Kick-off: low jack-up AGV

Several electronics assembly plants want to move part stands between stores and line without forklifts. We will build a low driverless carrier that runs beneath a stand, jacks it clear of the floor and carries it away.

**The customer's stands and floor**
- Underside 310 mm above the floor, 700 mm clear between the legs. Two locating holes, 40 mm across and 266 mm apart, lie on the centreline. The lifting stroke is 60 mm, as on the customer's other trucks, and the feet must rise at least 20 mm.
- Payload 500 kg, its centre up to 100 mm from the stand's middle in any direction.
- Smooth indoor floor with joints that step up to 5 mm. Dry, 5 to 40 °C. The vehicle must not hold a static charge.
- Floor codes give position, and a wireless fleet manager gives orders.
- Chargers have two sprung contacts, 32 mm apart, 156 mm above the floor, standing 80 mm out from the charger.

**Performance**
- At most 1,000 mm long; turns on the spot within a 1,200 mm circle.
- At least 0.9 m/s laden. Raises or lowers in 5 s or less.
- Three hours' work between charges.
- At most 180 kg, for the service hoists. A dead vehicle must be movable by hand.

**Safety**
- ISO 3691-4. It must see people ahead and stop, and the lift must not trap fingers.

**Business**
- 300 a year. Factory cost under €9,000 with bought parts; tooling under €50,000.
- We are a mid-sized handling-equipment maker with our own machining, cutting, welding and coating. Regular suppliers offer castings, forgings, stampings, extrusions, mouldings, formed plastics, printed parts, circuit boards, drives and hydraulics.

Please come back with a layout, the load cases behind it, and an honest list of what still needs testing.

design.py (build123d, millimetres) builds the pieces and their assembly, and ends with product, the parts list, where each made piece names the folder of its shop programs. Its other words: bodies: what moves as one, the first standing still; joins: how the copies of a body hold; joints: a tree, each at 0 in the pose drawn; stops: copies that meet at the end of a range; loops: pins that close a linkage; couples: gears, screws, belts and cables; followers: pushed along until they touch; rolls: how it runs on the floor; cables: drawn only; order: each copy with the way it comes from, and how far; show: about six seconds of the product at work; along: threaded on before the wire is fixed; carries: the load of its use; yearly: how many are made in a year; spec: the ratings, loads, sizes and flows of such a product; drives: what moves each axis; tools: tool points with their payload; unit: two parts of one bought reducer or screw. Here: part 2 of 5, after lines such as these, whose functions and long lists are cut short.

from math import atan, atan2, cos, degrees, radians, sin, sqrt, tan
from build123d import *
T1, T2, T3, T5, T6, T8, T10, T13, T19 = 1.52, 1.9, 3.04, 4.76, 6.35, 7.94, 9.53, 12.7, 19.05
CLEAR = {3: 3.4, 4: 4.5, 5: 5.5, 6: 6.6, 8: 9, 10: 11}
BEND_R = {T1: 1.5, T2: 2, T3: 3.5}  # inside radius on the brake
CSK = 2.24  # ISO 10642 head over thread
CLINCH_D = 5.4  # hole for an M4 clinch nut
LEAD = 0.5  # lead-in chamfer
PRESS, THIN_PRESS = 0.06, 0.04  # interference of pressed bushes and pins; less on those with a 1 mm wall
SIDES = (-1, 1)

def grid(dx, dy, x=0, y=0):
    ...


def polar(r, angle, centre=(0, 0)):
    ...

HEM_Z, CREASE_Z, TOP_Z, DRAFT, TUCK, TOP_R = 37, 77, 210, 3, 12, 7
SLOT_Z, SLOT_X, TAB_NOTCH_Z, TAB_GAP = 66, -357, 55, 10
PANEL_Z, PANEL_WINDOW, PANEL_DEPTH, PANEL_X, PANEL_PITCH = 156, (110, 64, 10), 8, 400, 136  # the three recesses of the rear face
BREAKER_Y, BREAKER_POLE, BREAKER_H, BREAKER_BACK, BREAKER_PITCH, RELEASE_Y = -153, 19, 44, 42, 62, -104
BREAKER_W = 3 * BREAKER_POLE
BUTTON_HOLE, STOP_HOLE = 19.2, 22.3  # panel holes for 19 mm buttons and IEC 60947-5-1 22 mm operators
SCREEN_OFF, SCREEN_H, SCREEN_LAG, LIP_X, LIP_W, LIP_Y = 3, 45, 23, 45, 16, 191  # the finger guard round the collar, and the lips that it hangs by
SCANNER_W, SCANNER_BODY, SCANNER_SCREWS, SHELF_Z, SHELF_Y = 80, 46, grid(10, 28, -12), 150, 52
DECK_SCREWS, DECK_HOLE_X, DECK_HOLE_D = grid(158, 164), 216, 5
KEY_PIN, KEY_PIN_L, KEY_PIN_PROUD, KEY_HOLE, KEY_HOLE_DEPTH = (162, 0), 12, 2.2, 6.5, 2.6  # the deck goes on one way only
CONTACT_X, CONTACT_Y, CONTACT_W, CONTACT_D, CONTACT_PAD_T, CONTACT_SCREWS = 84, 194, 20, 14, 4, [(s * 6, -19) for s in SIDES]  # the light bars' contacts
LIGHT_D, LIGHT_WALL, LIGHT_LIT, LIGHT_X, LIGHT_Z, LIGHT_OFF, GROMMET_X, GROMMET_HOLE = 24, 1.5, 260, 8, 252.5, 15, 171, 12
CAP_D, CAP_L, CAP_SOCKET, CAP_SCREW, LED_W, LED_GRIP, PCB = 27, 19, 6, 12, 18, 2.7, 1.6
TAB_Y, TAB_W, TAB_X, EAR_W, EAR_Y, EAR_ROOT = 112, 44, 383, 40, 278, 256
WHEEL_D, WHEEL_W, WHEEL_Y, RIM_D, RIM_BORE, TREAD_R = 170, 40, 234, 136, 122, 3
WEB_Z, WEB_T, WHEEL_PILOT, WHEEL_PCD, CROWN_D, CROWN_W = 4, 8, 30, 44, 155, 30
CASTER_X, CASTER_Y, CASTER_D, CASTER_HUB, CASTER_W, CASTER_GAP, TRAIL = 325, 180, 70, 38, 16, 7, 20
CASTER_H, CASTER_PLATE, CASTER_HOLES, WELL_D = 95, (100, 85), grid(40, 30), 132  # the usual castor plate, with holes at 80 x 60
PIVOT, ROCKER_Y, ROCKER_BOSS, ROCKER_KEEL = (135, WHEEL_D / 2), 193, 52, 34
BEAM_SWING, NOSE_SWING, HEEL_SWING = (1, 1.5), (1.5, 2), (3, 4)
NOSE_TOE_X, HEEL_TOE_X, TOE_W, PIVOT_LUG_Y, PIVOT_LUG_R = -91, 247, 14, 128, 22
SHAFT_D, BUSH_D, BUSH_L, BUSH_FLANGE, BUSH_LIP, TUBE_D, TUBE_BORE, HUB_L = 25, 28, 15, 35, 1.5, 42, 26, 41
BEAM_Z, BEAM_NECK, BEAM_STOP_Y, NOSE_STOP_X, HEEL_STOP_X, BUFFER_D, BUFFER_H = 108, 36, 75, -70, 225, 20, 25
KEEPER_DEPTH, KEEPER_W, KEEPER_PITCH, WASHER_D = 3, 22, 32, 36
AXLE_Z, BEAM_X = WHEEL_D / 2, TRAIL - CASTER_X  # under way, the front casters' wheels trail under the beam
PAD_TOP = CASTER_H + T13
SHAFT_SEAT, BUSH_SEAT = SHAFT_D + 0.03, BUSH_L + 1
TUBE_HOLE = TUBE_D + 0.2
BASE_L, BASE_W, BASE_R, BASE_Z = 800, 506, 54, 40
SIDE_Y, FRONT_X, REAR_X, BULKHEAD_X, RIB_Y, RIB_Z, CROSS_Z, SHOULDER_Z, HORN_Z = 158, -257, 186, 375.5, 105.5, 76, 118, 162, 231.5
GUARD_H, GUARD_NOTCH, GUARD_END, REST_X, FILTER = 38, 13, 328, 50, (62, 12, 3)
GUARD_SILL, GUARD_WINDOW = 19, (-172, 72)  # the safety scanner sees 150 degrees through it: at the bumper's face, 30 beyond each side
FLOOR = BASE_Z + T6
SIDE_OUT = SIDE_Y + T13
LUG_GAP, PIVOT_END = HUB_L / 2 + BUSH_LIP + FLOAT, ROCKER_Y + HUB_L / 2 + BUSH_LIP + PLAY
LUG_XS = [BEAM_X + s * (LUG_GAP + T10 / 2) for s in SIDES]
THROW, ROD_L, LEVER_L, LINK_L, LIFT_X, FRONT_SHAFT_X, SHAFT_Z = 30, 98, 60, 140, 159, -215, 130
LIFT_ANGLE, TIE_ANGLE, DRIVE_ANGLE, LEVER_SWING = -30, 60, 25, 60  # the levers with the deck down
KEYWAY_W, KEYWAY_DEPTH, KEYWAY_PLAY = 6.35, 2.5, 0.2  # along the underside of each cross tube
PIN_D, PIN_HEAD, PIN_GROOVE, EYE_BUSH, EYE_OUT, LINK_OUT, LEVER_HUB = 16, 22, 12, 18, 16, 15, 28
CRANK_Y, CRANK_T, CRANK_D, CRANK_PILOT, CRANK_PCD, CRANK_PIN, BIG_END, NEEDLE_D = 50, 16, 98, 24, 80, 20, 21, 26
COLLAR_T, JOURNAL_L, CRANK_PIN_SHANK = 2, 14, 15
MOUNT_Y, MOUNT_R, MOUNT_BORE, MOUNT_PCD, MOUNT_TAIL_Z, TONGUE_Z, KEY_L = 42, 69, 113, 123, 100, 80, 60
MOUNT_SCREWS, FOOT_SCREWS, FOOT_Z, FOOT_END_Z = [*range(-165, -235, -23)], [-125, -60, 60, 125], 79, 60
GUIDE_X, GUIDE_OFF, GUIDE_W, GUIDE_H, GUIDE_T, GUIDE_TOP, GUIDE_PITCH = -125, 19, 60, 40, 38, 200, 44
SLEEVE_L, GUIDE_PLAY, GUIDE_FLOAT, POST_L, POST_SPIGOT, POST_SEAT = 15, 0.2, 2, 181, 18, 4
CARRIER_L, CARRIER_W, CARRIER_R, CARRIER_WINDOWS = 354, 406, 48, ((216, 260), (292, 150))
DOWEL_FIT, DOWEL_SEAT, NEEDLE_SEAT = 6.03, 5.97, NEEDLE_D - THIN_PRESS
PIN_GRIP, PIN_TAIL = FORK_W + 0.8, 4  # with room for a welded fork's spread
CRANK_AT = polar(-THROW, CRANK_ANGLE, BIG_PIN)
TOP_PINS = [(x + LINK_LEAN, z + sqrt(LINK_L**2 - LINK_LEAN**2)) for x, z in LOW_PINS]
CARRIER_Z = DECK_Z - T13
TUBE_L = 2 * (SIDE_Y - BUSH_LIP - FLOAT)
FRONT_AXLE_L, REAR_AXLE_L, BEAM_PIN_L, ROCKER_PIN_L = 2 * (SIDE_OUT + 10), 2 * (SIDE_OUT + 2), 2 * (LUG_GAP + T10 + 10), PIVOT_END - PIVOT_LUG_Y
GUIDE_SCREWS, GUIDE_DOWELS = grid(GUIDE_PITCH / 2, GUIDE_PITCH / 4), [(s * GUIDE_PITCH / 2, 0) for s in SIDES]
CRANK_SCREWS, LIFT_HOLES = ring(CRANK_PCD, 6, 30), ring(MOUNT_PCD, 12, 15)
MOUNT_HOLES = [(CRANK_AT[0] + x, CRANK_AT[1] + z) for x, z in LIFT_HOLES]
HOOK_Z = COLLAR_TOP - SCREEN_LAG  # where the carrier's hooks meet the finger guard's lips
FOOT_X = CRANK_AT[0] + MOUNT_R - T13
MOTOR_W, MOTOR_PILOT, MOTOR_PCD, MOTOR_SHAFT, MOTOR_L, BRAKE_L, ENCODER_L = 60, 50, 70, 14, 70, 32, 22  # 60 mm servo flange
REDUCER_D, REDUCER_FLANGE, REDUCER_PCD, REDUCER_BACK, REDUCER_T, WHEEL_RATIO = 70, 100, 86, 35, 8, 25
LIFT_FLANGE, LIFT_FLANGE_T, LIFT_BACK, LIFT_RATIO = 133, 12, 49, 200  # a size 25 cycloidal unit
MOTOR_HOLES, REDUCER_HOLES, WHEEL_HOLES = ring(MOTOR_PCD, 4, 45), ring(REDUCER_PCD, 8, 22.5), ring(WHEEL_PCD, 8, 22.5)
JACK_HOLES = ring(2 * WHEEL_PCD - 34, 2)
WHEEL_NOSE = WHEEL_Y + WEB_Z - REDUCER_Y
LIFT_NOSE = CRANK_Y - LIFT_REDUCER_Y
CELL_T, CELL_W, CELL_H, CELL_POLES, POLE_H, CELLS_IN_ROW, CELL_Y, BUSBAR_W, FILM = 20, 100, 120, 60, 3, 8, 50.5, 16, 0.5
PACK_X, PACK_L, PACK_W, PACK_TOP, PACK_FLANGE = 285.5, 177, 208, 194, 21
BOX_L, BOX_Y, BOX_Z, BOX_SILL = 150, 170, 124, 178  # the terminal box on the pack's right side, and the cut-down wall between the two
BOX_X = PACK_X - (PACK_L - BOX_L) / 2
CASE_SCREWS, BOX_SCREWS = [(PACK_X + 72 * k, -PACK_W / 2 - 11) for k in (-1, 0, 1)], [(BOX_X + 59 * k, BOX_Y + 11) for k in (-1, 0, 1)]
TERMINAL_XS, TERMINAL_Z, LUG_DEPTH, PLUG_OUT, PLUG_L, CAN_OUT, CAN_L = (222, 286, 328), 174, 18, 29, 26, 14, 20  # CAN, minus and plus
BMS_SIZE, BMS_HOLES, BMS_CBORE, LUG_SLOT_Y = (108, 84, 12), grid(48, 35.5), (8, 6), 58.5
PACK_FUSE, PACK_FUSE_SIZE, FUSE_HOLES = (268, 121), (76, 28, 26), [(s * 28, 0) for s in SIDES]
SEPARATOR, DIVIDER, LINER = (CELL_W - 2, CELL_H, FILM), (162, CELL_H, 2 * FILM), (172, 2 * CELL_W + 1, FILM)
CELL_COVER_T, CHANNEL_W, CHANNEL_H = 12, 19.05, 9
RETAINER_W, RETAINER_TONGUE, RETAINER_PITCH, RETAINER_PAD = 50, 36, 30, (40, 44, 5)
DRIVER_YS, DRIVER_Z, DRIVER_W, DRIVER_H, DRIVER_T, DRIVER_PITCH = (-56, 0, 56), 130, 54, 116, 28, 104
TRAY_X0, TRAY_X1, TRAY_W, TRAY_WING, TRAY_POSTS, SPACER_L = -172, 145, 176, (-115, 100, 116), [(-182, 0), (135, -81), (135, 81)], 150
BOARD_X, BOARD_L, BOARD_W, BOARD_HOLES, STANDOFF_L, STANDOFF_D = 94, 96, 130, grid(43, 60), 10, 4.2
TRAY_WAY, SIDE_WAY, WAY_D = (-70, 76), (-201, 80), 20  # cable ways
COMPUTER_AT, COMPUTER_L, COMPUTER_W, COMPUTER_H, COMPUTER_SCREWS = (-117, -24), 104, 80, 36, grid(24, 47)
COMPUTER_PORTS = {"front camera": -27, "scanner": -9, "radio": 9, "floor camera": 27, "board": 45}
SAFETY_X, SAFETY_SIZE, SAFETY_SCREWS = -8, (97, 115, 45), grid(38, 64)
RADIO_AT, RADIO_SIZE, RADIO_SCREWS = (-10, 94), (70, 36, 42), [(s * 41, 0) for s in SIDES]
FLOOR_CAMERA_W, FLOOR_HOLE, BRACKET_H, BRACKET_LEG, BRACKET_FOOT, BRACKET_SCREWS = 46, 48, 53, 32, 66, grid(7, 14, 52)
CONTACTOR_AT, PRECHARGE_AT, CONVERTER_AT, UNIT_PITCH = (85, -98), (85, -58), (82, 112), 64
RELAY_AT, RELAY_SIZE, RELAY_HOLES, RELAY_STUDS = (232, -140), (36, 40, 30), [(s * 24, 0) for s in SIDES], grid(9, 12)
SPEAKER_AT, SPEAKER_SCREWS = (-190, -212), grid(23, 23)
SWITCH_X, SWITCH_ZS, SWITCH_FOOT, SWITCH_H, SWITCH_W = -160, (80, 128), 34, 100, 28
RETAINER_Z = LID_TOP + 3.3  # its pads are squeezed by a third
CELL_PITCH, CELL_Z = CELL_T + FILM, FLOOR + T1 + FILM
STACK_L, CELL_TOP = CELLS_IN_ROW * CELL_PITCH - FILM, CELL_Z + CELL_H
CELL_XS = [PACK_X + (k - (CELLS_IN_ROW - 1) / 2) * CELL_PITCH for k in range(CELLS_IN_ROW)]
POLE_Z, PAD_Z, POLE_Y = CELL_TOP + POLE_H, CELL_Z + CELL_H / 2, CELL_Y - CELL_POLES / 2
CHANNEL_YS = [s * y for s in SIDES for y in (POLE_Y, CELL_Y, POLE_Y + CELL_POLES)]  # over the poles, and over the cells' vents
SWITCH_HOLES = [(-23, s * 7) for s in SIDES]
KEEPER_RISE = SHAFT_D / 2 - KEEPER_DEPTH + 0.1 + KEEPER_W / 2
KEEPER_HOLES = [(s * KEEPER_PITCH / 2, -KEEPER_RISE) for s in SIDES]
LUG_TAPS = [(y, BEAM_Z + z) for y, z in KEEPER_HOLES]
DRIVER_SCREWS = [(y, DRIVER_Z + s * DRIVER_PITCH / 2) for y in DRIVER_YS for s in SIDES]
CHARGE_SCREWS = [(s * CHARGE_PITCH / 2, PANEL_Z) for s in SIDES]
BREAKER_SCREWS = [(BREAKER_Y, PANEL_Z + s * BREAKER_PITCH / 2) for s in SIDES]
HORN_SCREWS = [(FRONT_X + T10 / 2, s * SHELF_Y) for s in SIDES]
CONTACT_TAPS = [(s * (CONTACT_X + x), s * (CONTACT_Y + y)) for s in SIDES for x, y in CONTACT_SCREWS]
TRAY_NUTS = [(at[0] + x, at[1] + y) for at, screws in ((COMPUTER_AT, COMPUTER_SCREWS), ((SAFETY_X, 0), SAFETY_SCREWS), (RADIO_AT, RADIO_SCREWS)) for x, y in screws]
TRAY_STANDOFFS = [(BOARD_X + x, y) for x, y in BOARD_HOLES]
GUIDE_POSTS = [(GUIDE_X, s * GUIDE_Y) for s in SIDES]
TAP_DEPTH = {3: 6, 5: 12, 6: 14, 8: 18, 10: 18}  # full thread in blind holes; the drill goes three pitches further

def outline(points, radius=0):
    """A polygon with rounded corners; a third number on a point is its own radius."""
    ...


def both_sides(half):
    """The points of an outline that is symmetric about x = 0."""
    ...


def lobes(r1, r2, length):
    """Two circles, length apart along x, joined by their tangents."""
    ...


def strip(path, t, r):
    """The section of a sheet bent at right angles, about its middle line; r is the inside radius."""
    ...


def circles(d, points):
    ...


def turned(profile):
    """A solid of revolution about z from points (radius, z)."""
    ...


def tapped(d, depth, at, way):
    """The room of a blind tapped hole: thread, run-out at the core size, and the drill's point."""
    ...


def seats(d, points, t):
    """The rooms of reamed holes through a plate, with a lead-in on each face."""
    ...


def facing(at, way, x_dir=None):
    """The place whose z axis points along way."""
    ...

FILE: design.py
def make_front_plate():
    """Its two horns carry the scanner's shelf."""
    inner, outer = SHELF_Y - 8, SHELF_Y + 8
    with BuildPart() as plate:
        with BuildSketch():
            add(outline(both_sides([(SIDE_Y, FLOOR), (SIDE_Y, CROSS_Z), (outer + 12, CROSS_Z, 10), (outer, SHELF_Z), (inner, SHELF_Z), (inner, CROSS_Z)])))
            with Locations((MOUNT_Y - T19 / 2, TONGUE_Z - 1)):  # slot for the lift mount's tongue
                Rectangle(T19 + 0.4, CROSS_Z, align=(Align.CENTER, Align.MIN), mode=Mode.SUBTRACT)
            with Locations((-45, 82)):
                SlotOverall(70, 32, mode=Mode.SUBTRACT)
        extrude(amount=T10)
        for _, y in HORN_SCREWS:
            add(tapped(5, TAP_DEPTH[5], (y, SHELF_Z, T10 / 2), (0, -1, 0)), mode=Mode.SUBTRACT)
    return plate.part


def make_rear_plate():
    """It also spreads the drivers' heat."""
    with BuildPart() as plate:
        with BuildSketch():
            add(outline(both_sides([(SIDE_Y, FLOOR), (SIDE_Y, SHOULDER_Z), (120, SHOULDER_Z, 10), (95, RETAINER_Z, 10)])))
            add(circles(4, DRIVER_SCREWS), mode=Mode.SUBTRACT)
        extrude(amount=T10)
        for s in SIDES:
            add(tapped(5, TAP_DEPTH[5], (s * RETAINER_PITCH / 2, RETAINER_Z, T10 / 2), (0, -1, 0)), mode=Mode.SUBTRACT)
    return plate.part


def make_bulkhead():
    """Its wing on the left carries the main breaker."""
    side, tip, top = RIB_Y + T6, BREAKER_Y - BREAKER_W / 2 - 11, TOP_Z - 2
    with BuildPart() as plate:
        with BuildSketch():
            add(outline([(side, FLOOR, 0), (side, CROSS_Z), (42, top), (-42, top), (-56, PANEL_Z + 39), (tip, PANEL_Z + 39), (tip, PANEL_Z - 39), (-side, PANEL_Z - 39),
                         (-side, FLOOR, 0)], 8))
            with Locations((0, RETAINER_Z + T3 / 2)):
                Rectangle(RETAINER_TONGUE + 1, T3 + 1.5, mode=Mode.SUBTRACT)
            with Locations((0, 80)):
                SlotOverall(130, 28, mode=Mode.SUBTRACT)
            with Locations((BREAKER_Y, PANEL_Z)):
                RectangleRounded(BREAKER_W + 1, BREAKER_H + 1, 2, mode=Mode.SUBTRACT)
            add(circles(5, CHARGE_SCREWS), mode=Mode.SUBTRACT)
            add(circles(4, BREAKER_SCREWS), mode=Mode.SUBTRACT)
        extrude(amount=T6)
    return plate.part


def stop_z(arm, swing):
    """The underside that meets a buffer at the end of the swing."""
    return FLOOR + BUFFER_H + arm * tan(radians(swing[0])) + 0.2


BEAM_FOOT = stop_z(BEAM_STOP_Y, BEAM_SWING)
NOSE_Z = BEAM_FOOT - (RIB_Y + T6) * tan(radians(BEAM_SWING[1]))


def make_nose_rib():
    """Its top edge is the beam's steel stop."""
    tip = LUG_XS[0] - T10 / 2
    with BuildPart() as rib:
        with BuildSketch():
            add(outline([(tip, FLOOR), (FRONT_X, FLOOR), (FRONT_X, CROSS_Z), (BEAM_X + T19, NOSE_Z, 10), (tip, NOSE_Z)]))
        extrude(amount=T6)
    return rib.part


def make_tail_rib():
    with BuildPart() as rib:
        with BuildSketch():
            add(outline([(REAR_X + T10, FLOOR), (BULKHEAD_X, FLOOR), (BULKHEAD_X, RIB_Z), (REAR_X + T10, CROSS_Z)]))
        extrude(amount=T6)
    return rib.part


def make_beam_lug():
    """The front one also props the scanners' shelf."""
    with BuildPart() as lug:
        with BuildSketch():
            add(outline(both_sides([(RIB_Y, FLOOR), (RIB_Y, NOSE_Z), (46, NOSE_Z, 20), (12, SHELF_Z)])))
            add(circles(6, LUG_TAPS), mode=Mode.SUBTRACT)
        extrude(amount=T10)
        add(seats(SHAFT_SEAT, [(0, BEAM_Z)], T10), mode=Mode.SUBTRACT)
        add(tapped(5, TAP_DEPTH[5], (0, SHELF_Z, T10 / 2), (0, -1, 0)), mode=Mode.SUBTRACT)
    return lug.part


GUARD_R = BASE_R - 2 - T2
GUARD_PATH = [(s * (BASE_W / 2 - 2 - T2 / 2), z) for s, z in ((-1, BASE_L / 2 - 2 - GUARD_END), (-1, T2 / 2), (1, T2 / 2), (1, BASE_L / 2 - 2 - GUARD_END))]


def make_end_guard():
    """The wall behind the skirt's slot, notched for the bumper's tabs and cut down before the safety scanner. Front and rear are alike."""
    with BuildPart() as guard:
        with BuildSketch(Plane.XZ):
            add(strip(GUARD_PATH, T2, GUARD_R))
        extrude(amount=-GUARD_H)
        with BuildSketch():
            with Locations(*((s * TAB_Y, 0) for s in SIDES)):
                RectangleRounded(TAB_W + TAB_GAP, 2 * GUARD_NOTCH, 3)
            with Locations((GUARD_WINDOW[0], GUARD_SILL)):
                RectangleRounded(GUARD_WINDOW[1] - GUARD_WINDOW[0], GUARD_H, 3, align=Align.MIN)
        extrude(amount=T2, mode=Mode.SUBTRACT)
    return guard.part


# ---------------------------------------------------------------- suspension
def toe(x, swing):
    """A steel toe that lands on the base plate once its buffer is squeezed."""
    z = FLOOR + (abs(x - PIVOT[0]) + TOE_W / 2) * tan(radians(swing[1]))
    return [(x - TOE_W / 2, z, 3), (x + TOE_W / 2, z, 3)]


def make_rocker():
    px, pz = PIVOT
    nose, heel = stop_z(px - NOSE_STOP_X, NOSE_SWING), stop_z(HEEL_STOP_X - px, HEEL_SWING)
    with BuildPart() as rocker:
        with BuildSketch():
            add(outline([*toe(NOSE_TOE_X, NOSE_SWING), (NOSE_TOE_X + TOE_W / 2, nose, 3), (0, nose), (0, AXLE_Z - 25), (px + 15, pz - ROCKER_KEEL, 40),
                         (HEEL_STOP_X - 20, heel, 30), (HEEL_TOE_X - TOE_W / 2, heel, 3), *toe(HEEL_TOE_X, HEEL_SWING), (HEEL_TOE_X + TOE_W / 2, heel + 8, 10),
                         (CASTER_X - 48, PAD_TOP, 10), (CASTER_X + 34, PAD_TOP), (CASTER_X + 34, PAD_TOP + 22, 12), (CASTER_X - 60, PAD_TOP + 38, 80),
                         (-35, AXLE_Z + 38), (NOSE_TOE_X - TOE_W / 2, nose + 18, 8)]))
            with Locations((0, AXLE_Z)):
                Circle(ROCKER_BOSS)
                Circle(REDUCER_D / 2, mode=Mode.SUBTRACT)
            add(circles(CLEAR[6], [(x, AXLE_Z + z) for x, z in REDUCER_HOLES]), mode=Mode.SUBTRACT)
            add(circles(TUBE_HOLE, [PIVOT]), mode=Mode.SUBTRACT)
        extrude(amount=T13)
    return rocker.part


def make_caster_beam():
    """Its necks bear a blow of 6 kN on a caster. Its shoulders land on the nose ribs once a buffer is squeezed."""
    with BuildPart() as beam:
        with BuildSketch():
            add(outline(both_sides([(RIB_Y + T6 + 4, BEAM_FOOT, 3), (CASTER_Y - 50, PAD_TOP, 10), (CASTER_Y + 34, PAD_TOP),
                                    (CASTER_Y + 34, PAD_TOP + 16, 10), (CASTER_Y - 32, PAD_TOP + BEAM_NECK, 60)])))
            add(circles(TUBE_HOLE, [(0, BEAM_Z)]), mode=Mode.SUBTRACT)
        extrude(amount=T19)
    return beam.part


def make_caster_pad():
    with BuildPart() as pad:
        with BuildSketch():
            RectangleRounded(*CASTER_PLATE, 10)
            add(circles(8, CASTER_HOLES), mode=Mode.SUBTRACT)
        extrude(amount=T13)
    return pad.part


def bushed_tube(length, *waist):
    """A tube with a 28 H7 seat for a flanged bush in each end."""
    half = [*waist, (BUSH_D / 2, length / 2 - LEAD), (BUSH_D / 2 + LEAD, length / 2), (TUBE_D / 2 - LEAD, length / 2), (TUBE_D / 2, length / 2 - LEAD)]
    with BuildPart() as tube:
        add(turned(half + [(r, -z) for r, z in reversed(half)]))
    return tube.part


def make_pivot_hub():
    return bushed_tube(HUB_L)


def make_cross_tube():
    with BuildPart() as tube:
        add(bushed_tube(TUBE_L, *((d / 2, TUBE_L / 2 - BUSH_SEAT) for d in (TUBE_BORE, BUSH_D))))
        with Locations((0, -TUBE_D / 2)):
            Box(KEYWAY_W, 2 * KEYWAY_DEPTH, TUBE_L, mode=Mode.SUBTRACT)
    return tube.part


def ground_shaft(length, flats, flat_w, depth):
    """25 h6 shafting about z, with flats on its -y side."""
    with BuildPart(mode=Mode.PRIVATE) as shaft:
        Cylinder(SHAFT_D / 2, length)
        chamfer(shaft.edges().filter_by(GeomType.CIRCLE), 2 * LEAD)
        with Locations(*((0, depth - SHAFT_D / 2, z) for z in flats)):
            Box(SHAFT_D, SHAFT_D, flat_w, align=(Align.CENTER, Align.MAX, Align.CENTER), mode=Mode.SUBTRACT)
    return shaft.part


KEEPER_SLOT = T5 + 0.5
FRONT_AXLE_FLATS = ([SIDE_OUT + T5 / 2], KEEPER_SLOT, KEEPER_DEPTH)
BEAM_PIN_FLATS = ([LUG_GAP + T10 + T5 / 2], KEEPER_SLOT, KEEPER_DEPTH)
REAR_AXLE_FLATS = ([s * (SIDE_Y + T13 / 2) for s in SIDES], 7, 2)
ROCKER_PIN_FLATS = ([(T13 - ROCKER_PIN_L) / 2], *REAR_AXLE_FLATS[1:])


def make_front_axle():
    with BuildPart() as axle:
        add(ground_shaft(FRONT_AXLE_L, *FRONT_AXLE_FLATS))
    return axle.part


def make_beam_pin():
    with BuildPart() as pin:
        add(ground_shaft(BEAM_PIN_L, *BEAM_PIN_FLATS))
    return pin.part


def make_rear_axle():
    with BuildPart() as axle:
        add(ground_shaft(REAR_AXLE_L, *REAR_AXLE_FLATS))
    return axle.part


def make_rocker_pin():
    with BuildPart() as pin:
        add(ground_shaft(ROCKER_PIN_L, *ROCKER_PIN_FLATS))
        add(tapped(8, TAP_DEPTH[8], (0, 0, ROCKER_PIN_L / 2), (0, 0, -1)), mode=Mode.SUBTRACT)
    return pin.part


def make_keeper():
    with BuildPart() as keeper:
        with BuildSketch():
            with Locations((0, -KEEPER_RISE)):
                RectangleRounded(KEEPER_PITCH + 20, KEEPER_W, 3)
            add(circles(CLEAR[6], KEEPER_HOLES), mode=Mode.SUBTRACT)
        extrude(amount=T5)
    return keeper.part


def make_end_washer():
    with BuildPart() as washer:
        with BuildSketch():
            Circle(WASHER_D / 2)
            Circle(CLEAR[8] / 2, mode=Mode.SUBTRACT)
        extrude(amount=T5)
    return washer.part


# ---------------------------------------------------------------- drive wheel
CROWN = [(RIM_D / 2, -CROWN_W / 2), (CROWN_D / 2, -CROWN_W / 2), (CROWN_D / 2, CROWN_W / 2), (RIM_D / 2, CROWN_W / 2)]  # the tread wraps round it


def make_wheel_hub():
    """z points outward from the tread's middle."""
    w, rim, dish = WHEEL_W / 2, RIM_D / 2, RIM_BORE / 2
    with BuildPart() as hub:
        add(turned([(WHEEL_PILOT / 2 + LEAD, WEB_Z), (dish, WEB_Z, 1.2), (dish, 1 - w), (dish + 1, -w), (rim, -w), *CROWN, (rim, w), (dish + 1, w), (dish, w - 1),
                    (dish, WEB_Z + WEB_T, 1.2),
                    (WHEEL_PILOT / 2, WEB_Z + WEB_T), (WHEEL_PILOT / 2, WEB_Z + LEAD)]))
        with Locations(*WHEEL_HOLES):
            Hole(CLEAR[5] / 2)
        with Locations(*JACK_HOLES):  # M6 jacking holes
            Hole(3)
    return hub.part


def make_tyre():
    """Polyurethane, 92 Shore A."""
    with BuildPart() as tyre:
        add(turned([(RIM_D / 2, -WHEEL_W / 2), (WHEEL_D / 2, -WHEEL_W / 2, TREAD_R), (WHEEL_D / 2, WHEEL_W / 2, TREAD_R), (RIM_D / 2, WHEEL_W / 2),
                    *reversed(CROWN)]))
    return tyre.part


# ---------------------------------------------------------------- lift
def keyed_lever(angle):
    """The tongue in its bore runs in the cross tube's keyway, and sets the lever at its angle."""
    with BuildPart() as lever:
        with BuildSketch():
            add(lobes(LEVER_HUB, EYE_OUT, LEVER_L))
            Circle(TUBE_HOLE / 2, mode=Mode.SUBTRACT)
            with Locations(Rot(0, 0, -angle) * Pos(0, KEYWAY_DEPTH - KEYWAY_PLAY - TUBE_D / 2)):
                RectangleRounded(KEYWAY_W - KEYWAY_PLAY, 2 * KEYWAY_DEPTH, 0.4, align=(Align.CENTER, Align.MAX))
        extrude(amount=T6)
        add(seats(PIN_D, [(LEVER_L, 0)], T6), mode=Mode.SUBTRACT)
    return lever.part


def make_lever():
    return keyed_lever(LIFT_ANGLE)


def make_tie_lever():
    return keyed_lever(TIE_ANGLE)


def make_drive_lever():
    return keyed_lever(DRIVE_ANGLE)


def link(length):
    """A bar with an 18 H7 eye at each end."""
    with BuildPart() as bar:
        with BuildSketch():
            with Locations((length / 2, 0)):
                Rectangle(length, 22)
            add(circles(2 * LINK_OUT, [(0, 0), (length, 0)]))
            add(circles(EYE_BUSH, [(0, 0), (length, 0)]), mode=Mode.SUBTRACT)
        extrude(amount=T13)
    return bar.part


def make_lift_link():
    return link(LINK_L)


def make_tie_rod():
    return link(2 * LIFT_X)


def make_connecting_rod():
    with BuildPart() as rod:
        with BuildSketch():
            add(lobes(BIG_END, LINK_OUT, ROD_L))
            Circle(NEEDLE_SEAT / 2, mode=Mode.SUBTRACT)  # seat of an F-2012 full-complement needle bearing
            add(circles(EYE_BUSH, [(ROD_L, 0)]), mode=Mode.SUBTRACT)
        extrude(amount=T13)
    return rod.part


PIN_SHANK, PIN_HEAD_T, CLIP_GROOVE = PIN_D - 0.04, 3, 1.35


def make_link_pin():
    r, end = PIN_SHANK / 2, -PIN_GRIP - PIN_TAIL
    with BuildPart() as pin:
        add(turned([(0, end), (r - LEAD, end), (r, end + LEAD), (r, 0), (PIN_HEAD / 2, 0), (PIN_HEAD / 2, PIN_HEAD_T), (0, PIN_HEAD_T)]))
        with BuildSketch(Plane.XY.offset(-PIN_GRIP)):  # groove for a DIN 6799 12 clip
            Circle(PIN_D)
            Circle(PIN_GROOVE / 2, mode=Mode.SUBTRACT)
        extrude(amount=-CLIP_GROOVE, mode=Mode.SUBTRACT)
    return pin.part


CRANK_CBORE = (14, 8.5)


def make_crank():
    """Its back, at z = 0, sits on the reducer's flange and pilot."""
    with BuildPart() as crank:
        with BuildSketch():
            Circle(CRANK_D / 2)
            add(circles(CRANK_PIN, [(THROW, 0)]), mode=Mode.SUBTRACT)
            Circle(CRANK_PILOT / 2, mode=Mode.SUBTRACT)
        extrude(amount=CRANK_T)
        with Locations(*((x, y, CRANK_T) for x, y in CRANK_SCREWS)):
            CounterBoreHole(CLEAR[8] / 2, CRANK_CBORE[0] / 2, CRANK_CBORE[1])
    return crank.part


CRANK_PIN_PRESS, CRANK_PIN_COLLAR = CRANK_PIN + PRESS, 27


def make_crank_pin():
    press, journal, top = CRANK_PIN_PRESS / 2, CRANK_PIN / 2, COLLAR_T + JOURNAL_L
    with BuildPart() as pin:
        add(turned([(0, -CRANK_PIN_SHANK), (press - LEAD, -CRANK_PIN_SHANK), (press, LEAD - CRANK_PIN_SHANK), (press, 0), (CRANK_PIN_COLLAR / 2, 0),
                    (CRANK_PIN_COLLAR / 2, COLLAR_T),
                    (journal, COLLAR_T), (journal, top - LEAD), (journal - LEAD, top), (0, top)]))
        add(tapped(8, TAP_DEPTH[8], (0, 0, top), (0, 0, -1)), mode=Mode.SUBTRACT)
    return pin.part


def make_lift_mount():
    cx, cz = CRANK_AT
    tail, gusset = FRONT_X + T10 + 0.5, polar(MOUNT_R - 1, 150, CRANK_AT)
    with BuildPart() as mount:
        with BuildSketch():
            add(outline([(tail, FLOOR), (cx - KEY_L / 2, FLOOR), (cx - KEY_L / 2, BASE_Z + 0.5), (cx + KEY_L / 2, BASE_Z + 0.5), (cx + KEY_L / 2, FLOOR),
                         (cx + MOUNT_R, FLOOR), (cx + MOUNT_R, cz), (cx, cz), gusset,
                         (gusset[0] - 30, MOUNT_TAIL_Z, 20), (FRONT_X, MOUNT_TAIL_Z, 4), (FRONT_X, TONGUE_Z), (tail, TONGUE_Z)]))
            with Locations(CRANK_AT):
                Circle(MOUNT_R)
                Circle(MOUNT_BORE / 2, mode=Mode.SUBTRACT)
            with Locations((FOOT_X, FOOT_Z)):  # seat of the foot
                Rectangle(2 * T13, FOOT_Z, align=(Align.MIN, Align.MAX), mode=Mode.SUBTRACT)
            add(circles(CLEAR[5], MOUNT_HOLES), mode=Mode.SUBTRACT)
        extrude(amount=T19)
        for x in MOUNT_SCREWS:
            add(tapped(10, TAP_DEPTH[10], (x, FLOOR, T19 / 2), (0, 1, 0)), mode=Mode.SUBTRACT)
    return mount.part


def make_mount_foot():
    """It takes the crank's thrust, 4.3 kN under the rated load, across the floor to the side plates."""
    with BuildPart() as foot:
        with BuildSketch():
            add(outline(both_sides([(SIDE_Y - 2, FLOOR), (SIDE_Y - 2, FOOT_END_Z, 5), (FOOT_SCREWS[-1] - 5, FOOT_Z, 20)])))
        extrude(amount=T13)
        for y in FOOT_SCREWS:
            add(tapped(6, TAP_DEPTH[6], (y, FLOOR, T13 / 2), (0, 1, 0)), mode=Mode.SUBTRACT)
    return foot.part


def guide_blank():
    """Its back is at z = 0, and the post runs along y."""
    with BuildPart(mode=Mode.PRIVATE) as block:
        Box(GUIDE_W, GUIDE_H, GUIDE_T, align=(Align.CENTER, Align.CENTER, Align.MIN))
        with Locations(*GUIDE_SCREWS):
            Hole(CLEAR[6] / 2)
        with Locations(*GUIDE_DOWELS):
            Hole(DOWEL_FIT / 2)
    return block.part


GUIDE_MOUTH = facing((0, GUIDE_H / 2, GUIDE_OFF), (0, 1, 0))
GUIDE_SLOT = (SHAFT_D + GUIDE_PLAY + 2 * GUIDE_FLOAT, SHAFT_D + GUIDE_PLAY)


def make_guide_block():
    """It alone places the deck sideways. Its one short sleeve lets the post lean by half a degree."""
    with BuildPart() as block:
        add(guide_blank())
        with Locations(GUIDE_MOUTH):
            CounterSinkHole(BUSH_D / 2, BUSH_D / 2 + LEAD, counter_sink_angle=90)
    return block.part


def make_guide_fork():
    """It holds the other post lengthwise only, so the welded frame's width and lean do not bind the deck."""
    with BuildPart() as fork:
        add(guide_blank())
        with BuildSketch(Plane(GUIDE_MOUTH)):
            SlotOverall(*GUIDE_SLOT, rotation=90)
        extrude(amount=-GUIDE_H, mode=Mode.SUBTRACT)
        chamfer(fork.faces().sort_by(Axis.Y)[-1].inner_wires()[0].edges(), LEAD)
    return fork.part


POST_FIT, POST_SPIGOT_L, POST_THREAD = POST_SPIGOT - 0.04, POST_SEAT - 0.5, 22


def make_guide_post():
    """It hangs from its shoulder at z = 0."""
    with BuildPart() as post:
        add(turned([(0, -POST_L), (SHAFT_D / 2 - 1, -POST_L), (SHAFT_D / 2, 1 - POST_L), (SHAFT_D / 2, 0), (POST_FIT / 2, 0), (POST_FIT / 2, POST_SPIGOT_L - LEAD),
                    (POST_FIT / 2 - LEAD, POST_SPIGOT_L), (0, POST_SPIGOT_L)]))
        add(tapped(10, POST_THREAD, (0, 0, POST_SPIGOT_L), (0, 0, -1)), mode=Mode.SUBTRACT)
    return post.part


def make_carrier():
    """With the deck off, its four M8 threads take the eye bolts by which the vehicle is hoisted."""
    with BuildPart() as carrier:
        with BuildSketch():
            RectangleRounded(CARRIER_L, CARRIER_W, CARRIER_R)
            for size in CARRIER_WINDOWS:  # board and computer are changed through it
                RectangleRounded(*size, 15, mode=Mode.SUBTRACT)
            with Locations(*grid(LIP_X, CARRIER_W / 2)):  # for the finger guard's lips
                RectangleRounded(LIP_W + 6, CARRIER_W - 2 * LIP_Y + 6, 3, mode=Mode.SUBTRACT)
            with Locations(*((s * CONTACT_X, s * CARRIER_W / 2) for s in SIDES)):  # for the light bars' contacts
                RectangleRounded(CONTACT_W + 4, CARRIER_W - 2 * CONTACT_Y + CONTACT_D + 4, 3, mode=Mode.SUBTRACT)
            for d, points in ((8, DECK_SCREWS), (4, CONTACT_TAPS), (DOWEL_SEAT, [KEY_PIN])):
                add(circles(d, points), mode=Mode.SUBTRACT)
        extrude(amount=T13)
        with Locations(*((x, y, T13) for x, y in GUIDE_POSTS)):
            CounterSinkHole(CLEAR[10] / 2, CSK * 10 / 2, counter_sink_angle=90)
        with BuildSketch():  # blind seats of the posts' spigots
            add(circles(POST_SPIGOT, GUIDE_POSTS))
        extrude(amount=POST_SEAT, mode=Mode.SUBTRACT)
    return carrier.part


def make_guard_hook():
    """It hangs under the carrier, below a lip of the finger guard."""
    root, tip, foot = LIP_Y - 4, CARRIER_W / 2 - 1, HOOK_Z - 8
    with BuildPart() as hook:
        with BuildSketch():
            add(outline([(root - 12, CARRIER_Z), (root - 12, foot, 4), (tip, foot, 2), (tip, HOOK_Z, 1), (root, HOOK_Z, 2), (root, CARRIER_Z)]))
        extrude(amount=T6)
    return hook.part


def make_carrier_lug():
    rise = CARRIER_Z - TOP_PINS[0][1]
    with BuildPart() as lug:
        with BuildSketch():
            Circle(EYE_OUT)
            Rectangle(2 * EYE_OUT, rise, align=(Align.CENTER, Align.MIN))
        extrude(amount=T6)
        add(seats(PIN_D, [(0, 0)], T6), mode=Mode.SUBTRACT)
    return lug.part


# ---------------------------------------------------------------- battery and electrics
PACK_H, BOX_H = PACK_TOP - FLOOR, PACK_TOP - BOX_Z
CASE_PATH = [(-PACK_W / 2 - PACK_FLANGE, PACK_H - T1 / 2), ((T1 - PACK_W) / 2, PACK_H - T1 / 2), ((T1 - PACK_W) / 2, T1 / 2), ((PACK_W - T1) / 2, T1 / 2),
             ((PACK_W - T1) / 2, PACK_H)]
BOX_PATH = [(PACK_W / 2, T1 / 2), (BOX_Y - T1 / 2, T1 / 2), (BOX_Y - T1 / 2, BOX_H - T1 / 2), (BOX_Y + PACK_FLANGE, BOX_H - T1 / 2)]
FUSE_SCREWS = [(PACK_FUSE[0] + x, PACK_FUSE[1] + y) for x, y in FUSE_HOLES]


def make_battery_case():
    """Drawn with x across the vehicle, and y toward its front."""
    with BuildPart() as case:
        with BuildSketch(Plane.XZ):
            add(strip(CASE_PATH, T1, BEND_R[T1]))
        extrude(amount=PACK_L / 2, both=True)
        with Locations(*((y, PACK_X - x, PACK_H) for x, y in CASE_SCREWS)):
            Hole(CLINCH_D / 2, T1)
        with BuildSketch(Plane.YZ.offset(PACK_W / 2)):  # way for the leads into the terminal box
            with Locations((PACK_X - BOX_X, PACK_H)):
                RectangleRounded(BOX_L - 16, 2 * (PACK_TOP - BOX_SILL), 3)
        extrude(amount=-T1, mode=Mode.SUBTRACT)
    return case.part

def make_battery_end():
    with BuildPart() as end:
        with BuildSketch():
            add(outline(both_sides([(PACK_W / 2 - T1, FLOOR + T1, BEND_R[T1]), (PACK_W / 2 - T1, PACK_TOP)])))
        extrude(amount=T1)
    return end.part


def make_terminal_box():
    """Floor, outer wall and flange of the room beside the cells, drawn like the case. It holds the fuse and the terminals, so all is wired with the lid off."""
    with BuildPart() as box:
        with BuildSketch(Plane.XZ):
            add(strip(BOX_PATH, T1, BEND_R[T1]))
        extrude(amount=BOX_L / 2, both=True)
        with Locations(*((y, BOX_X - x, BOX_H) for x, y in BOX_SCREWS)):
            Hole(CLINCH_D / 2, T1)
        with Locations(*((y, BOX_X - x) for x, y in FUSE_SCREWS)):
            Hole(CLEAR[4] / 2, T1)
        with BuildSketch(Plane.YZ.offset(BOX_Y)):
            add(circles(BUTTON_HOLE, [(BOX_X - x, TERMINAL_Z - BOX_Z) for x in TERMINAL_XS]))
        extrude(amount=-T1, mode=Mode.SUBTRACT)
    return box.part


def make_box_end():
    with BuildPart() as end:
        with BuildSketch():
            add(outline([(PACK_W / 2, BOX_Z + T1), (BOX_Y - T1, BOX_Z + T1, BEND_R[T1]), (BOX_Y - T1, PACK_TOP), (PACK_W / 2, PACK_TOP)]))
        extrude(amount=T1)
    return end.part


LINK_CHANNEL_X, LUG_SLOT_X = (STACK_L - CHANNEL_W) / 2, CELL_XS[0] - PACK_X


def make_cell_cover():
    """Its ribs hold all sixteen cells down by their shoulders. Its 3 mm roof covers poles and busbars, and carries the BMS."""
    with BuildPart() as cover:
        Box(STACK_L, LINER[1], CELL_COVER_T, align=(Align.CENTER, Align.CENTER, Align.MIN))
        with BuildSketch():
            with Locations(*((0, y) for y in CHANNEL_YS)):
                Rectangle(STACK_L, CHANNEL_W)
            with Locations((LINK_CHANNEL_X, 0)):  # for the row link
                Rectangle(CHANNEL_W, 2 * POLE_Y)
        extrude(amount=CHANNEL_H, mode=Mode.SUBTRACT)
        with BuildSketch():  # the two main leads' lugs lie flat in these, and are screwed on through them
            for s in SIDES:
                with Locations((LUG_SLOT_X, s * (POLE_Y + LUG_SLOT_Y) / 2)):
                    SlotCenterToCenter(LUG_SLOT_Y - POLE_Y, CHANNEL_W, rotation=90)
                with Locations((-STACK_L / 2, s * (POLE_Y + LUG_SLOT_Y) / 2)):
                    Rectangle(CELL_T, LUG_SLOT_Y - POLE_Y + CHANNEL_W)
        extrude(amount=CELL_COVER_T, mode=Mode.SUBTRACT)
        with Locations(*(facing((x, y, 0), (0, 0, -1)) for x, y in BMS_HOLES)):
            CounterBoreHole(CLEAR[4] / 2, BMS_CBORE[0] / 2, BMS_CBORE[1])
    return cover.part


def make_battery_lid():
    """Nothing hangs on it but the two pads that hold the cell cover down."""
    fore, left, right = PACK_X - PACK_L / 2, -PACK_W / 2 - PACK_FLANGE, BOX_Y + PACK_FLANGE
    with BuildPart() as lid:
        with BuildSketch():
            add(outline([(fore, left), (fore + PACK_L, left), (fore + PACK_L, PACK_W / 2), (fore + BOX_L, PACK_W / 2), (fore + BOX_L, right), (fore, right)], 3))
            add(circles(CLEAR[4], CASE_SCREWS + BOX_SCREWS), mode=Mode.SUBTRACT)
        extrude(amount=T1)
    return lid.part


def busbar(pitch):
    with BuildPart() as bar:
        with BuildSketch():
            RectangleRounded(pitch + BUSBAR_W, BUSBAR_W, 3)
            add(circles(CLEAR[4], [(s * pitch / 2, 0) for s in SIDES]), mode=Mode.SUBTRACT)
        extrude(amount=T1)
    return bar.part


def make_busbar():
    return busbar(CELL_PITCH)


def make_row_link():
    return busbar(2 * POLE_Y)


def make_retainer():
    w, tongue = RETAINER_W / 2, RETAINER_TONGUE / 2
    half = [(REAR_X - 4, w, 3), (BULKHEAD_X - 0.5, w, 2), (BULKHEAD_X - 0.5, tongue), (BULKHEAD_X + T6 + 2, tongue, 3)]
    with BuildPart() as plate:
        with BuildSketch():
            add(outline(half + [(p[0], -p[1], *p[2:]) for p in reversed(half)]))
            add(circles(CLEAR[5], [(REAR_X + T10 / 2, s * RETAINER_PITCH / 2) for s in SIDES]), mode=Mode.SUBTRACT)
        extrude(amount=T3)
    return plate.part


def make_tray():
    (fore, aft, wing), w, tip = TRAY_WING, TRAY_W / 2, TRAY_POSTS[0][0] - 8
    half = [(TRAY_X1, w), (aft, w), (aft, wing), (fore, wing), (fore, w), (TRAY_X0, w), (TRAY_X0, 12), (tip, 12)]
    with BuildPart() as tray:
        with BuildSketch():
            add(outline(half + [(x, -y) for x, y in reversed(half)], 6))
            for d, points in ((CLEAR[5], TRAY_POSTS), (CLINCH_D, TRAY_NUTS), (STANDOFF_D, TRAY_STANDOFFS), (GROMMET_HOLE, [TRAY_WAY])):
                add(circles(d, points), mode=Mode.SUBTRACT)
            with Locations(*((x, s * (wing - 7)) for x in (fore + 15, aft - 45, aft - 15) for s in SIDES)):  # for cable ties
                SlotOverall(10, 4, mode=Mode.SUBTRACT)
        extrude(amount=T3)
    return tray.part


def make_control_board():
    with BuildPart() as board:
        with BuildSketch():
            Rectangle(BOARD_L, BOARD_W)
            add(circles(3.2, BOARD_HOLES), mode=Mode.SUBTRACT)
        extrude(amount=PCB)
    return board.part


BRACKET_PATH = [(-FLOOR_CAMERA_W / 2, T2 / 2), (BRACKET_LEG, T2 / 2), (BRACKET_LEG, BRACKET_H - T2 / 2), (BRACKET_FOOT, BRACKET_H - T2 / 2)]
FLOOR_CAMERA_SCREWS = [(0, s * 15) for s in SIDES]


def make_camera_bracket():
    """Drawn upside down, with its arm on z = 0."""
    with BuildPart() as bracket:
        with BuildSketch(Plane.XZ):
            add(strip(BRACKET_PATH, T2, BEND_R[T2]))
        extrude(amount=FLOOR_CAMERA_W / 2, both=True)
        with Locations(*FLOOR_CAMERA_SCREWS, *BRACKET_SCREWS):
            Hole(CLEAR[4] / 2)
    return bracket.part


SWITCH_PATH = [(-SWITCH_FOOT, T3 / 2), (-T3 / 2, T3 / 2), (-T3 / 2, SWITCH_H)]


def make_switch_bracket():
    with BuildPart() as bracket:
        with BuildSketch(Plane.XZ):
            add(strip(SWITCH_PATH, T3, BEND_R[T3]))
        extrude(amount=SWITCH_W / 2, both=True)
        with Locations(*SWITCH_HOLES):
            Hole(CLEAR[4] / 2)
        with BuildSketch(Plane.YZ):
            with Locations(*((0, z - FLOOR) for z in SWITCH_ZS)):
                SlotOverall(22, 12.4, rotation=90)
        extrude(amount=-T3, mode=Mode.SUBTRACT)
    return bracket.part


# ---------------------------------------------------------------- bought: fasteners and bearings
def with_socket(profile, across, top, depth):
    with BuildPart() as screw:
        add(turned(profile))
        with BuildSketch(Plane.XY.offset(top)):
            RegularPolygon(across / 2, 6, major_radius=False)
        extrude(amount=-depth, mode=Mode.SUBTRACT)
    return screw.part


def shank(d, length):
    return [(0, -length), (0.4 * d, -length), (d / 2, 0.1 * d - length)]


def make_cap_screw(d, length):  # ISO 4762
    head, key = {3: (5.5, 2.5), 4: (7, 3), 5: (8.5, 4), 6: (10, 5), 8: (13, 6)}[d]
    return with_socket([*shank(d, length), (d / 2, 0), (head / 2, 0), (head / 2, 0.9 * d), (head / 2 - 0.1 * d, d), (0, d)], key, d, 0.55 * d)


def make_button_screw(d, length):  # ISO 7380
    head, key = {4: (7.6, 2.5), 6: (10.5, 4), 10: (17.5, 6)}[d]
    return with_socket([*shank(d, length), (d / 2, 0), (head / 2, 0), (head / 2, 0.1 * d), (0.4 * head, 0.36 * d), (0.24 * head, 0.55 * d), (0, 0.55 * d)], key, 0.55 * d,
                       0.33 * d)


def make_countersunk_screw(d, length):  # ISO 10642
    return with_socket([*shank(d, length), (d / 2, (1 - CSK) * d / 2), (CSK * d / 2, 0), (0, 0)], {3: 2, 8: 5, 10: 6}[d], 0, 0.44 * d)


def make_set_screw(d, length):  # ISO 4026
    return with_socket([*shank(d, length), (d / 2, 0), (0, 0)], d / 2, 0, d / 2)


def make_sleeve(bore, outside, length, flange=0, lip=0):
    """From z = 0 down; a flange stands on z = 0."""
    with BuildPart() as sleeve:
        Cylinder(outside / 2, length, align=(Align.CENTER, Align.CENTER, Align.MAX))
        if flange:
            Cylinder(flange / 2, lip, align=(Align.CENTER, Align.CENTER, Align.MIN))
        Hole(bore / 2)
    return sleeve.part


def make_standoff():
    return turned([(1.5, 0), (STANDOFF_D / 2, 0), (STANDOFF_D / 2, STANDOFF_L), (1.5, STANDOFF_L)])


def make_dowel(length):
    return turned([(0, 0), (2.4, 0), (3, 0.6), (3, length - 0.6), (2.4, length), (0, length)])


def make_e_clip():  # DIN 6799 12
    with BuildPart() as clip:
        with BuildSketch():
            Circle(11.5)
            Circle(PIN_GROOVE / 2, mode=Mode.SUBTRACT)
            Rectangle(12, 10.2, align=(Align.MIN, Align.CENTER), mode=Mode.SUBTRACT)
        extrude(amount=1.3)
    return clip.part


def make_nut(d, across, high):
    with BuildPart() as nut:
        with BuildSketch():
            RegularPolygon(across / 2, 6, major_radius=False)
            Circle(d / 2, mode=Mode.SUBTRACT)
        extrude(amount=high)
    return nut.part


def make_spacer():
    with BuildPart() as spacer:
        with BuildSketch():
            RegularPolygon(6.5, 6, major_radius=False)
        extrude(amount=SPACER_L)
        Cylinder(2.5, 6, align=(Align.CENTER, Align.CENTER, Align.MAX))
        with Locations((0, 0, SPACER_L)):
            Hole(2.5, 14)
    return spacer.part


def make_buffer():
    return turned([(0, -6), (3, -6), (3, 0), (BUFFER_D / 2, 0), (BUFFER_D / 2, BUFFER_H - 8), (2, BUFFER_H), (0, BUFFER_H)])


def make_grommet(hole, bore, t):
    r = hole / 2
    return turned([(bore / 2, -1.5), (r + 2, -1.5), (r + 3, 0), (r, 0), (r, t), (r + 1, t), (r, t + 1.2), (bore / 2, t + 1.2)])


def make_gland():
    with BuildPart() as gland:
        add(turned([(1.6, -8), (6, -8), (6, 0), (11, 0), (11, 13), (8, 17), (1.6, 17)]))
        with Locations((0, 0, 3)):
            with PolarLocations(11, 6):
                Box(2.5, 5, 11, align=(Align.CENTER, Align.CENTER, Align.MIN))
    return gland.part


def make_blanking_plug():
    return turned([(0, -8), (6, -8), (6, 0), (9, 0), (9, 3), (5, 4), (4, 8), (0, 8)])


# ---------------------------------------------------------------- bought: casters and drives
RACE_Z, CROWN_Z, CASTER_AXLE = CASTER_H - 13, CASTER_D + 4, 10


def make_caster_plate():
    with BuildPart() as plate:
        with BuildSketch(Plane.XY.offset(CASTER_H)):
            RectangleRounded(*CASTER_PLATE, 10)
            add(circles(CLEAR[8], CASTER_HOLES), mode=Mode.SUBTRACT)
        extrude(amount=-5)
        add(turned([(24.05, RACE_Z + 0.1), (34, RACE_Z + 0.1), (34, CASTER_H - 5), (24.05, CASTER_H - 5)]))
    return plate.part


def make_caster_fork():
    with BuildPart() as fork:
        add(turned([(0, CROWN_Z), (30, CROWN_Z), (34, RACE_Z), (24, RACE_Z), (24, CASTER_H - 5.1), (0, CASTER_H - 5.1)]))
        with BuildSketch(Plane.XZ):
            add(outline([(-28, CROWN_Z), (-TRAIL - 12, CASTER_D / 2 - 11, 8), (-TRAIL + 10, CASTER_D / 2 - 11, 8), (26, CROWN_Z)]))
        extrude(amount=CASTER_GAP / 2 - 0.2, both=True)
        with Locations((-TRAIL, 0, CASTER_D / 2)):
            Cylinder(CASTER_AXLE / 2 + 0.03, CASTER_GAP, rotation=(90, 0, 0), mode=Mode.SUBTRACT)
    return fork.part


def make_caster_hub():
    """Both hubs, with the axle between them."""
    r, z0, z1 = CASTER_HUB / 2, CASTER_GAP / 2, CASTER_GAP / 2 + CASTER_W
    half = [(CASTER_AXLE / 2, z0), (r, z0), (r, z1), (r - 3, z1), (r - 4, z1 - 2), (0, z1 - 2)]
    return turned(half + [(x, -z) for x, z in reversed(half)])


def make_caster_tyre():
    return turned([(CASTER_HUB / 2, 0), (CASTER_D / 2, 0, 1), (CASTER_D / 2, CASTER_W, 1), (CASTER_HUB / 2, CASTER_W)])


def motor_section():
    """60 square, its corners relieved for the flange screws."""
    with BuildSketch(mode=Mode.PRIVATE) as section:
        Rectangle(MOTOR_W, MOTOR_W)
        with Locations(*grid(MOTOR_W / 2, MOTOR_W / 2)):
            RectangleRounded(22, 22, 5.5, mode=Mode.SUBTRACT)
    return section.sketch


POWER_PLUG_Z, ENCODER_PLUG_Z, PLUG_RISE = -MOTOR_L + 14, -MOTOR_L - BRAKE_L - ENCODER_L / 2, MOTOR_W / 2 + 6


def make_motor():
    """The flange face is z = 0, and the shaft points to +z."""
    with BuildPart() as motor:
        with BuildSketch():
            RectangleRounded(MOTOR_W, MOTOR_W, 5)
            add(circles(CLEAR[5], MOTOR_HOLES), mode=Mode.SUBTRACT)
        extrude(amount=-8)
        extrude(motor_section(), amount=-MOTOR_L)
        Cylinder(MOTOR_PILOT / 2, 6)
        with Locations((0, PLUG_RISE - 1, POWER_PLUG_Z)):
            Box(26, 14, 16)
        add(turned([(0, 3), (7.55, 3), (7.55, -12), (16.5, -12), (16.5, -62), (7.55, -62), (7.55, -MOTOR_L), (0, -MOTOR_L)]), mode=Mode.SUBTRACT)
    return motor.part


def make_brake():
    with BuildPart() as brake:
        extrude(Pos(0, 0, -MOTOR_L) * motor_section(), amount=-BRAKE_L)
        Hole(5.05, MOTOR_L + BRAKE_L)
    return brake.part


def make_encoder():
    with BuildPart() as encoder:
        extrude(Pos(0, 0, -MOTOR_L - BRAKE_L) * motor_section(), amount=-ENCODER_L)
        with Locations((0, PLUG_RISE - 1, ENCODER_PLUG_Z)):
            Box(22, 12, 14)
        with Locations((0, 0, -MOTOR_L - BRAKE_L)):
            Hole(5.05, 10)
    return encoder.part


def make_rotor():
    tail = -MOTOR_L - BRAKE_L - 8
    with BuildPart() as rotor:
        add(turned([(0, tail), (5, tail), (5, 1 - MOTOR_L), (7.5, 1 - MOTOR_L), (7.5, -61.8), (16, -61.8), (16, -12.2), (7.5, -12.2), (7.5, 4), (MOTOR_SHAFT / 2, 4),
                    (MOTOR_SHAFT / 2, 29.5), (6.5, 30), (0, 30)]))
        with Locations((MOTOR_SHAFT / 2, 0, 19)):  # DIN 6885 key, 5 x 5
            Box(4, 5, 18)
    return rotor.part


COUPLING = facing((0, MOTOR_SHAFT / 2 + 5, 10), (0, 1, 0))  # the head of the set screw on the motor's shaft


def make_sun_shaft():
    """The reducer's keyed input, drawn from the motor's flange face."""
    with BuildPart() as sun:
        add(turned([(MOTOR_SHAFT / 2, 6), (13, 6), (13, 34), (6, 34), (6, 46), (0, 46), (0, 31), (MOTOR_SHAFT / 2, 31)]))
        with Locations((MOTOR_SHAFT / 2, 0, 18)):
            Box(4.6, 5, 26, mode=Mode.SUBTRACT)
        with Locations(COUPLING * Pos(0, 0, 1)):
            Hole(2, 7)
    return sun.part


def reducer_case(pilot, flange, flange_t, d, holes, back, body, nose):
    """Its mounting face is z = 0; the motor's flange sits at -back."""
    room = pilot / 2 - 9
    with BuildPart() as case:
        add(turned([(0, 14 - back), (body / 2, 14 - back), (body / 2, -flange_t), (flange / 2, -flange_t), (flange / 2, 0), (pilot / 2, 0), (pilot / 2, nose - 8 - LEAD),
                    (pilot / 2 - LEAD, nose - 8), (0, nose - 8)]))
        with BuildSketch(Plane.XY.offset(-back)):
            RectangleRounded(MOTOR_W + 2, MOTOR_W + 2, 5)
        extrude(amount=14)
        add(turned([(0, -back), (MOTOR_PILOT / 2, -back), (MOTOR_PILOT / 2, 4 - back), (13.05, 4 - back), (13.05, 35 - back), (room + 0.05, 35 - back),
                    (room + 0.05, nose), (0, nose)]), mode=Mode.SUBTRACT)
        with Locations(*holes):
            Hole(d / 2, flange_t)
        with Locations(*((x, y, 10 - back) for x, y in MOTOR_HOLES)):
            Hole(2.5, 10)
        with Locations(Pos(0, 0, -back) * COUPLING):  # way for the set screw and its key
            Cylinder(2.5, flange, align=(Align.CENTER, Align.CENTER, Align.MIN), mode=Mode.SUBTRACT)
    return case.part


def reducer_output(pilot, back, nose, flange, spigot, d, holes):
    room = pilot / 2 - 9
    with BuildPart() as output:
        add(turned([(6.1, 35.2 - back), (room, 35.2 - back), (room, nose - 7.8), (flange / 2, nose - 7.8), (flange / 2, nose), (spigot / 2 - 0.015, nose),
                    (spigot / 2 - 0.015, nose + 4.5), (spigot / 2 - LEAD, nose + 5),
                    (0, nose + 5), (0, 47 - back), (6.1, 47 - back)]))
        with Locations(*((x, y, nose) for x, y in holes)):
            Hole(d / 2, 2 * d - 1)
    return output.part


def make_wheel_reducer():
    return reducer_case(REDUCER_D, REDUCER_FLANGE, REDUCER_T, 6, REDUCER_HOLES, REDUCER_BACK, REDUCER_D - 8, WHEEL_NOSE)


def make_wheel_output():
    return reducer_output(REDUCER_D, REDUCER_BACK, WHEEL_NOSE, 62, WHEEL_PILOT, 5, WHEEL_HOLES)


def make_lift_reducer():
    return reducer_case(MOUNT_BORE, LIFT_FLANGE, LIFT_FLANGE_T, 5, LIFT_HOLES, LIFT_BACK, MOUNT_BORE, LIFT_NOSE)


def make_lift_output():
    return reducer_output(MOUNT_BORE, LIFT_BACK, LIFT_NOSE, CRANK_D - 2, CRANK_PILOT, 8, CRANK_SCREWS)


# ---------------------------------------------------------------- bought: electrics
def make_unit(size, foot, holes, sockets=(), corner=2):
    """A boxed unit on z = 0: a 3 mm foot with M4 holes, and sockets (place, size)."""
    with BuildPart() as unit:
        with BuildSketch():
            RectangleRounded(*size[:2], corner)
        extrude(amount=size[2])
        with BuildSketch():
            RectangleRounded(*foot, corner)
            add(circles(CLEAR[4], holes), mode=Mode.SUBTRACT)
        extrude(amount=3)
        for at, box in sockets:
            with Locations(at):
                Box(*box)
    return unit.part


DRIVER_PORTS = {"motor": (-13, 36), "encoder": (13, 36), "bus": (0, 14), "safety": (0, -10), "supply": (0, -34)}
UNIT_HOLES = [(s * UNIT_PITCH / 2, 0) for s in SIDES]


def make_driver():
    return make_unit((DRIVER_W, DRIVER_PITCH - 12, DRIVER_T - 4), (DRIVER_W, DRIVER_H), [(0, s * DRIVER_PITCH / 2) for s in SIDES],
                     [((x, y, DRIVER_T - 4), (20 if x else 44, 12, 8)) for x, y in DRIVER_PORTS.values()])


def make_contactor():
    return make_unit((48, 44, 38), (UNIT_PITCH + 12, 20), UNIT_HOLES, [((s * 25, y, 26), (6, 12, 12)) for s in SIDES for y in (-10, 10)], 5)


def make_precharge():
    return make_unit((48, 22, 26), (UNIT_PITCH + 12, 22), UNIT_HOLES, [((s * 25, 0, 18), (6, 12, 12)) for s in SIDES])


def make_charge_relay():
    height = RELAY_SIZE[2]
    return make_unit(RELAY_SIZE, (RELAY_SIZE[0] + 24, 20), RELAY_HOLES, [((x, y, height), (8, 8, 12)) for x, y in (*RELAY_STUDS, (0, 0))])


def make_converter():
    with BuildPart() as converter:
        add(make_unit((52, 74, 22), (UNIT_PITCH + 12, 30), UNIT_HOLES, [((s * 27, 25, 14), (6, 20, 10)) for s in SIDES]))
        with Locations((0, 0, 22)):
            with GridLocations(0, 8, 1, 9):
                Box(48, 2, 16)
    return converter.part


def make_breaker():
    """Its flange lies on the bulkhead at z = 0, with the terminals behind and the rocker in front."""
    front = PANEL_X - BULKHEAD_X - T6
    with BuildPart() as breaker:
        add(make_unit((BREAKER_W, BREAKER_H, front - 5), (BREAKER_W, BREAKER_PITCH + 12), [(0, s * BREAKER_PITCH / 2) for s in SIDES], [((0, 0, front - 5), (BREAKER_W - 12, 22, 10))]))
        with BuildSketch():
            RectangleRounded(BREAKER_W, BREAKER_H, 2)
        extrude(amount=-BREAKER_BACK)
        with Locations(*((k * BREAKER_POLE, s * 12, -BREAKER_BACK) for k in (-1, 0, 1) for s in SIDES)):
            Box(12, 12, 12)
    return breaker.part


def make_computer():
    """Its sockets face +y, where 40 mm stay free for the plugs."""
    with BuildPart() as computer:
        add(make_unit((COMPUTER_L, COMPUTER_W, COMPUTER_H - 8), (COMPUTER_L, COMPUTER_W + 26), COMPUTER_SCREWS,
                      [((x, COMPUTER_W / 2, 16), (12, 4, 12)) for x in COMPUTER_PORTS.values()]))
        with Locations((0, 0, COMPUTER_H - 8)):
            with GridLocations(8, 0, 12, 1):
                Box(2, COMPUTER_W - 4, 16)
    return computer.part


def make_safety_controller():
    """A 45 mm module on its side, with its two rows of plug-in terminals toward -y."""
    length, width, _ = SAFETY_SIZE
    return make_unit(SAFETY_SIZE, (length, width + 26), SAFETY_SCREWS, [((0, -width / 2, z), (length - 10, 4, 12)) for z in (16, 34)])


def make_radio():
    length, width, _ = RADIO_SIZE
    return make_unit(RADIO_SIZE, (length + 24, 20), RADIO_SCREWS, [((-length / 2, 0, 16), (4, 14, 12)), *(((-length / 2, s * 9, 34), (4, 8, 8)) for s in SIDES)])


def make_light_contact():
    """Its foot lies under the carrier at z = 0, and its two spring pins reach up to the deck's pad."""
    top = T13 - CONTACT_PAD_T
    with BuildPart() as contact:
        with BuildSketch():
            with Locations((0, CONTACT_D / 2)):
                RectangleRounded(CONTACT_W + 4, CONTACT_D + 18, 2, align=(Align.CENTER, Align.MAX))
            add(circles(CLEAR[4], CONTACT_SCREWS), mode=Mode.SUBTRACT)
        extrude(amount=-3)
        Box(CONTACT_W, CONTACT_D, top - 1.5, align=(Align.CENTER, Align.CENTER, Align.MIN))
        with Locations(*((s * 5, 0) for s in SIDES)):
            Cylinder(1.5, top, align=(Align.CENTER, Align.CENTER, Align.MIN))
    return contact.part


def make_speaker():
    with BuildPart() as speaker:
        with BuildSketch():
            RectangleRounded(56, 56, 5)
            add(circles(CLEAR[4], SPEAKER_SCREWS), mode=Mode.SUBTRACT)
        extrude(amount=4)
        add(turned([(0, 4), (25, 4), (16, 16), (16, 28), (0, 28)]))
        add(turned([(0, 0), (22, 0), (8, 10), (0, 10)]), mode=Mode.SUBTRACT)
    return speaker.part


def make_floor_camera():
    """It hangs from z = 0, with its lens and ring light toward +z."""
    with BuildPart() as camera:
        Box(FLOOR_CAMERA_W, FLOOR_CAMERA_W, 24, align=(Align.CENTER, Align.CENTER, Align.MIN))
        add(turned([(0, 24), (20, 24), (20, 29), (12, 29), (12, 26), (7, 26), (7, 33), (0, 33)]))
        with Locations(*FLOOR_CAMERA_SCREWS):
            Hole(2, 8)
    return camera.part


SCANNER_PORT_Y, SCANNER_PORT_Z = 26, SCANNER_BODY - 9
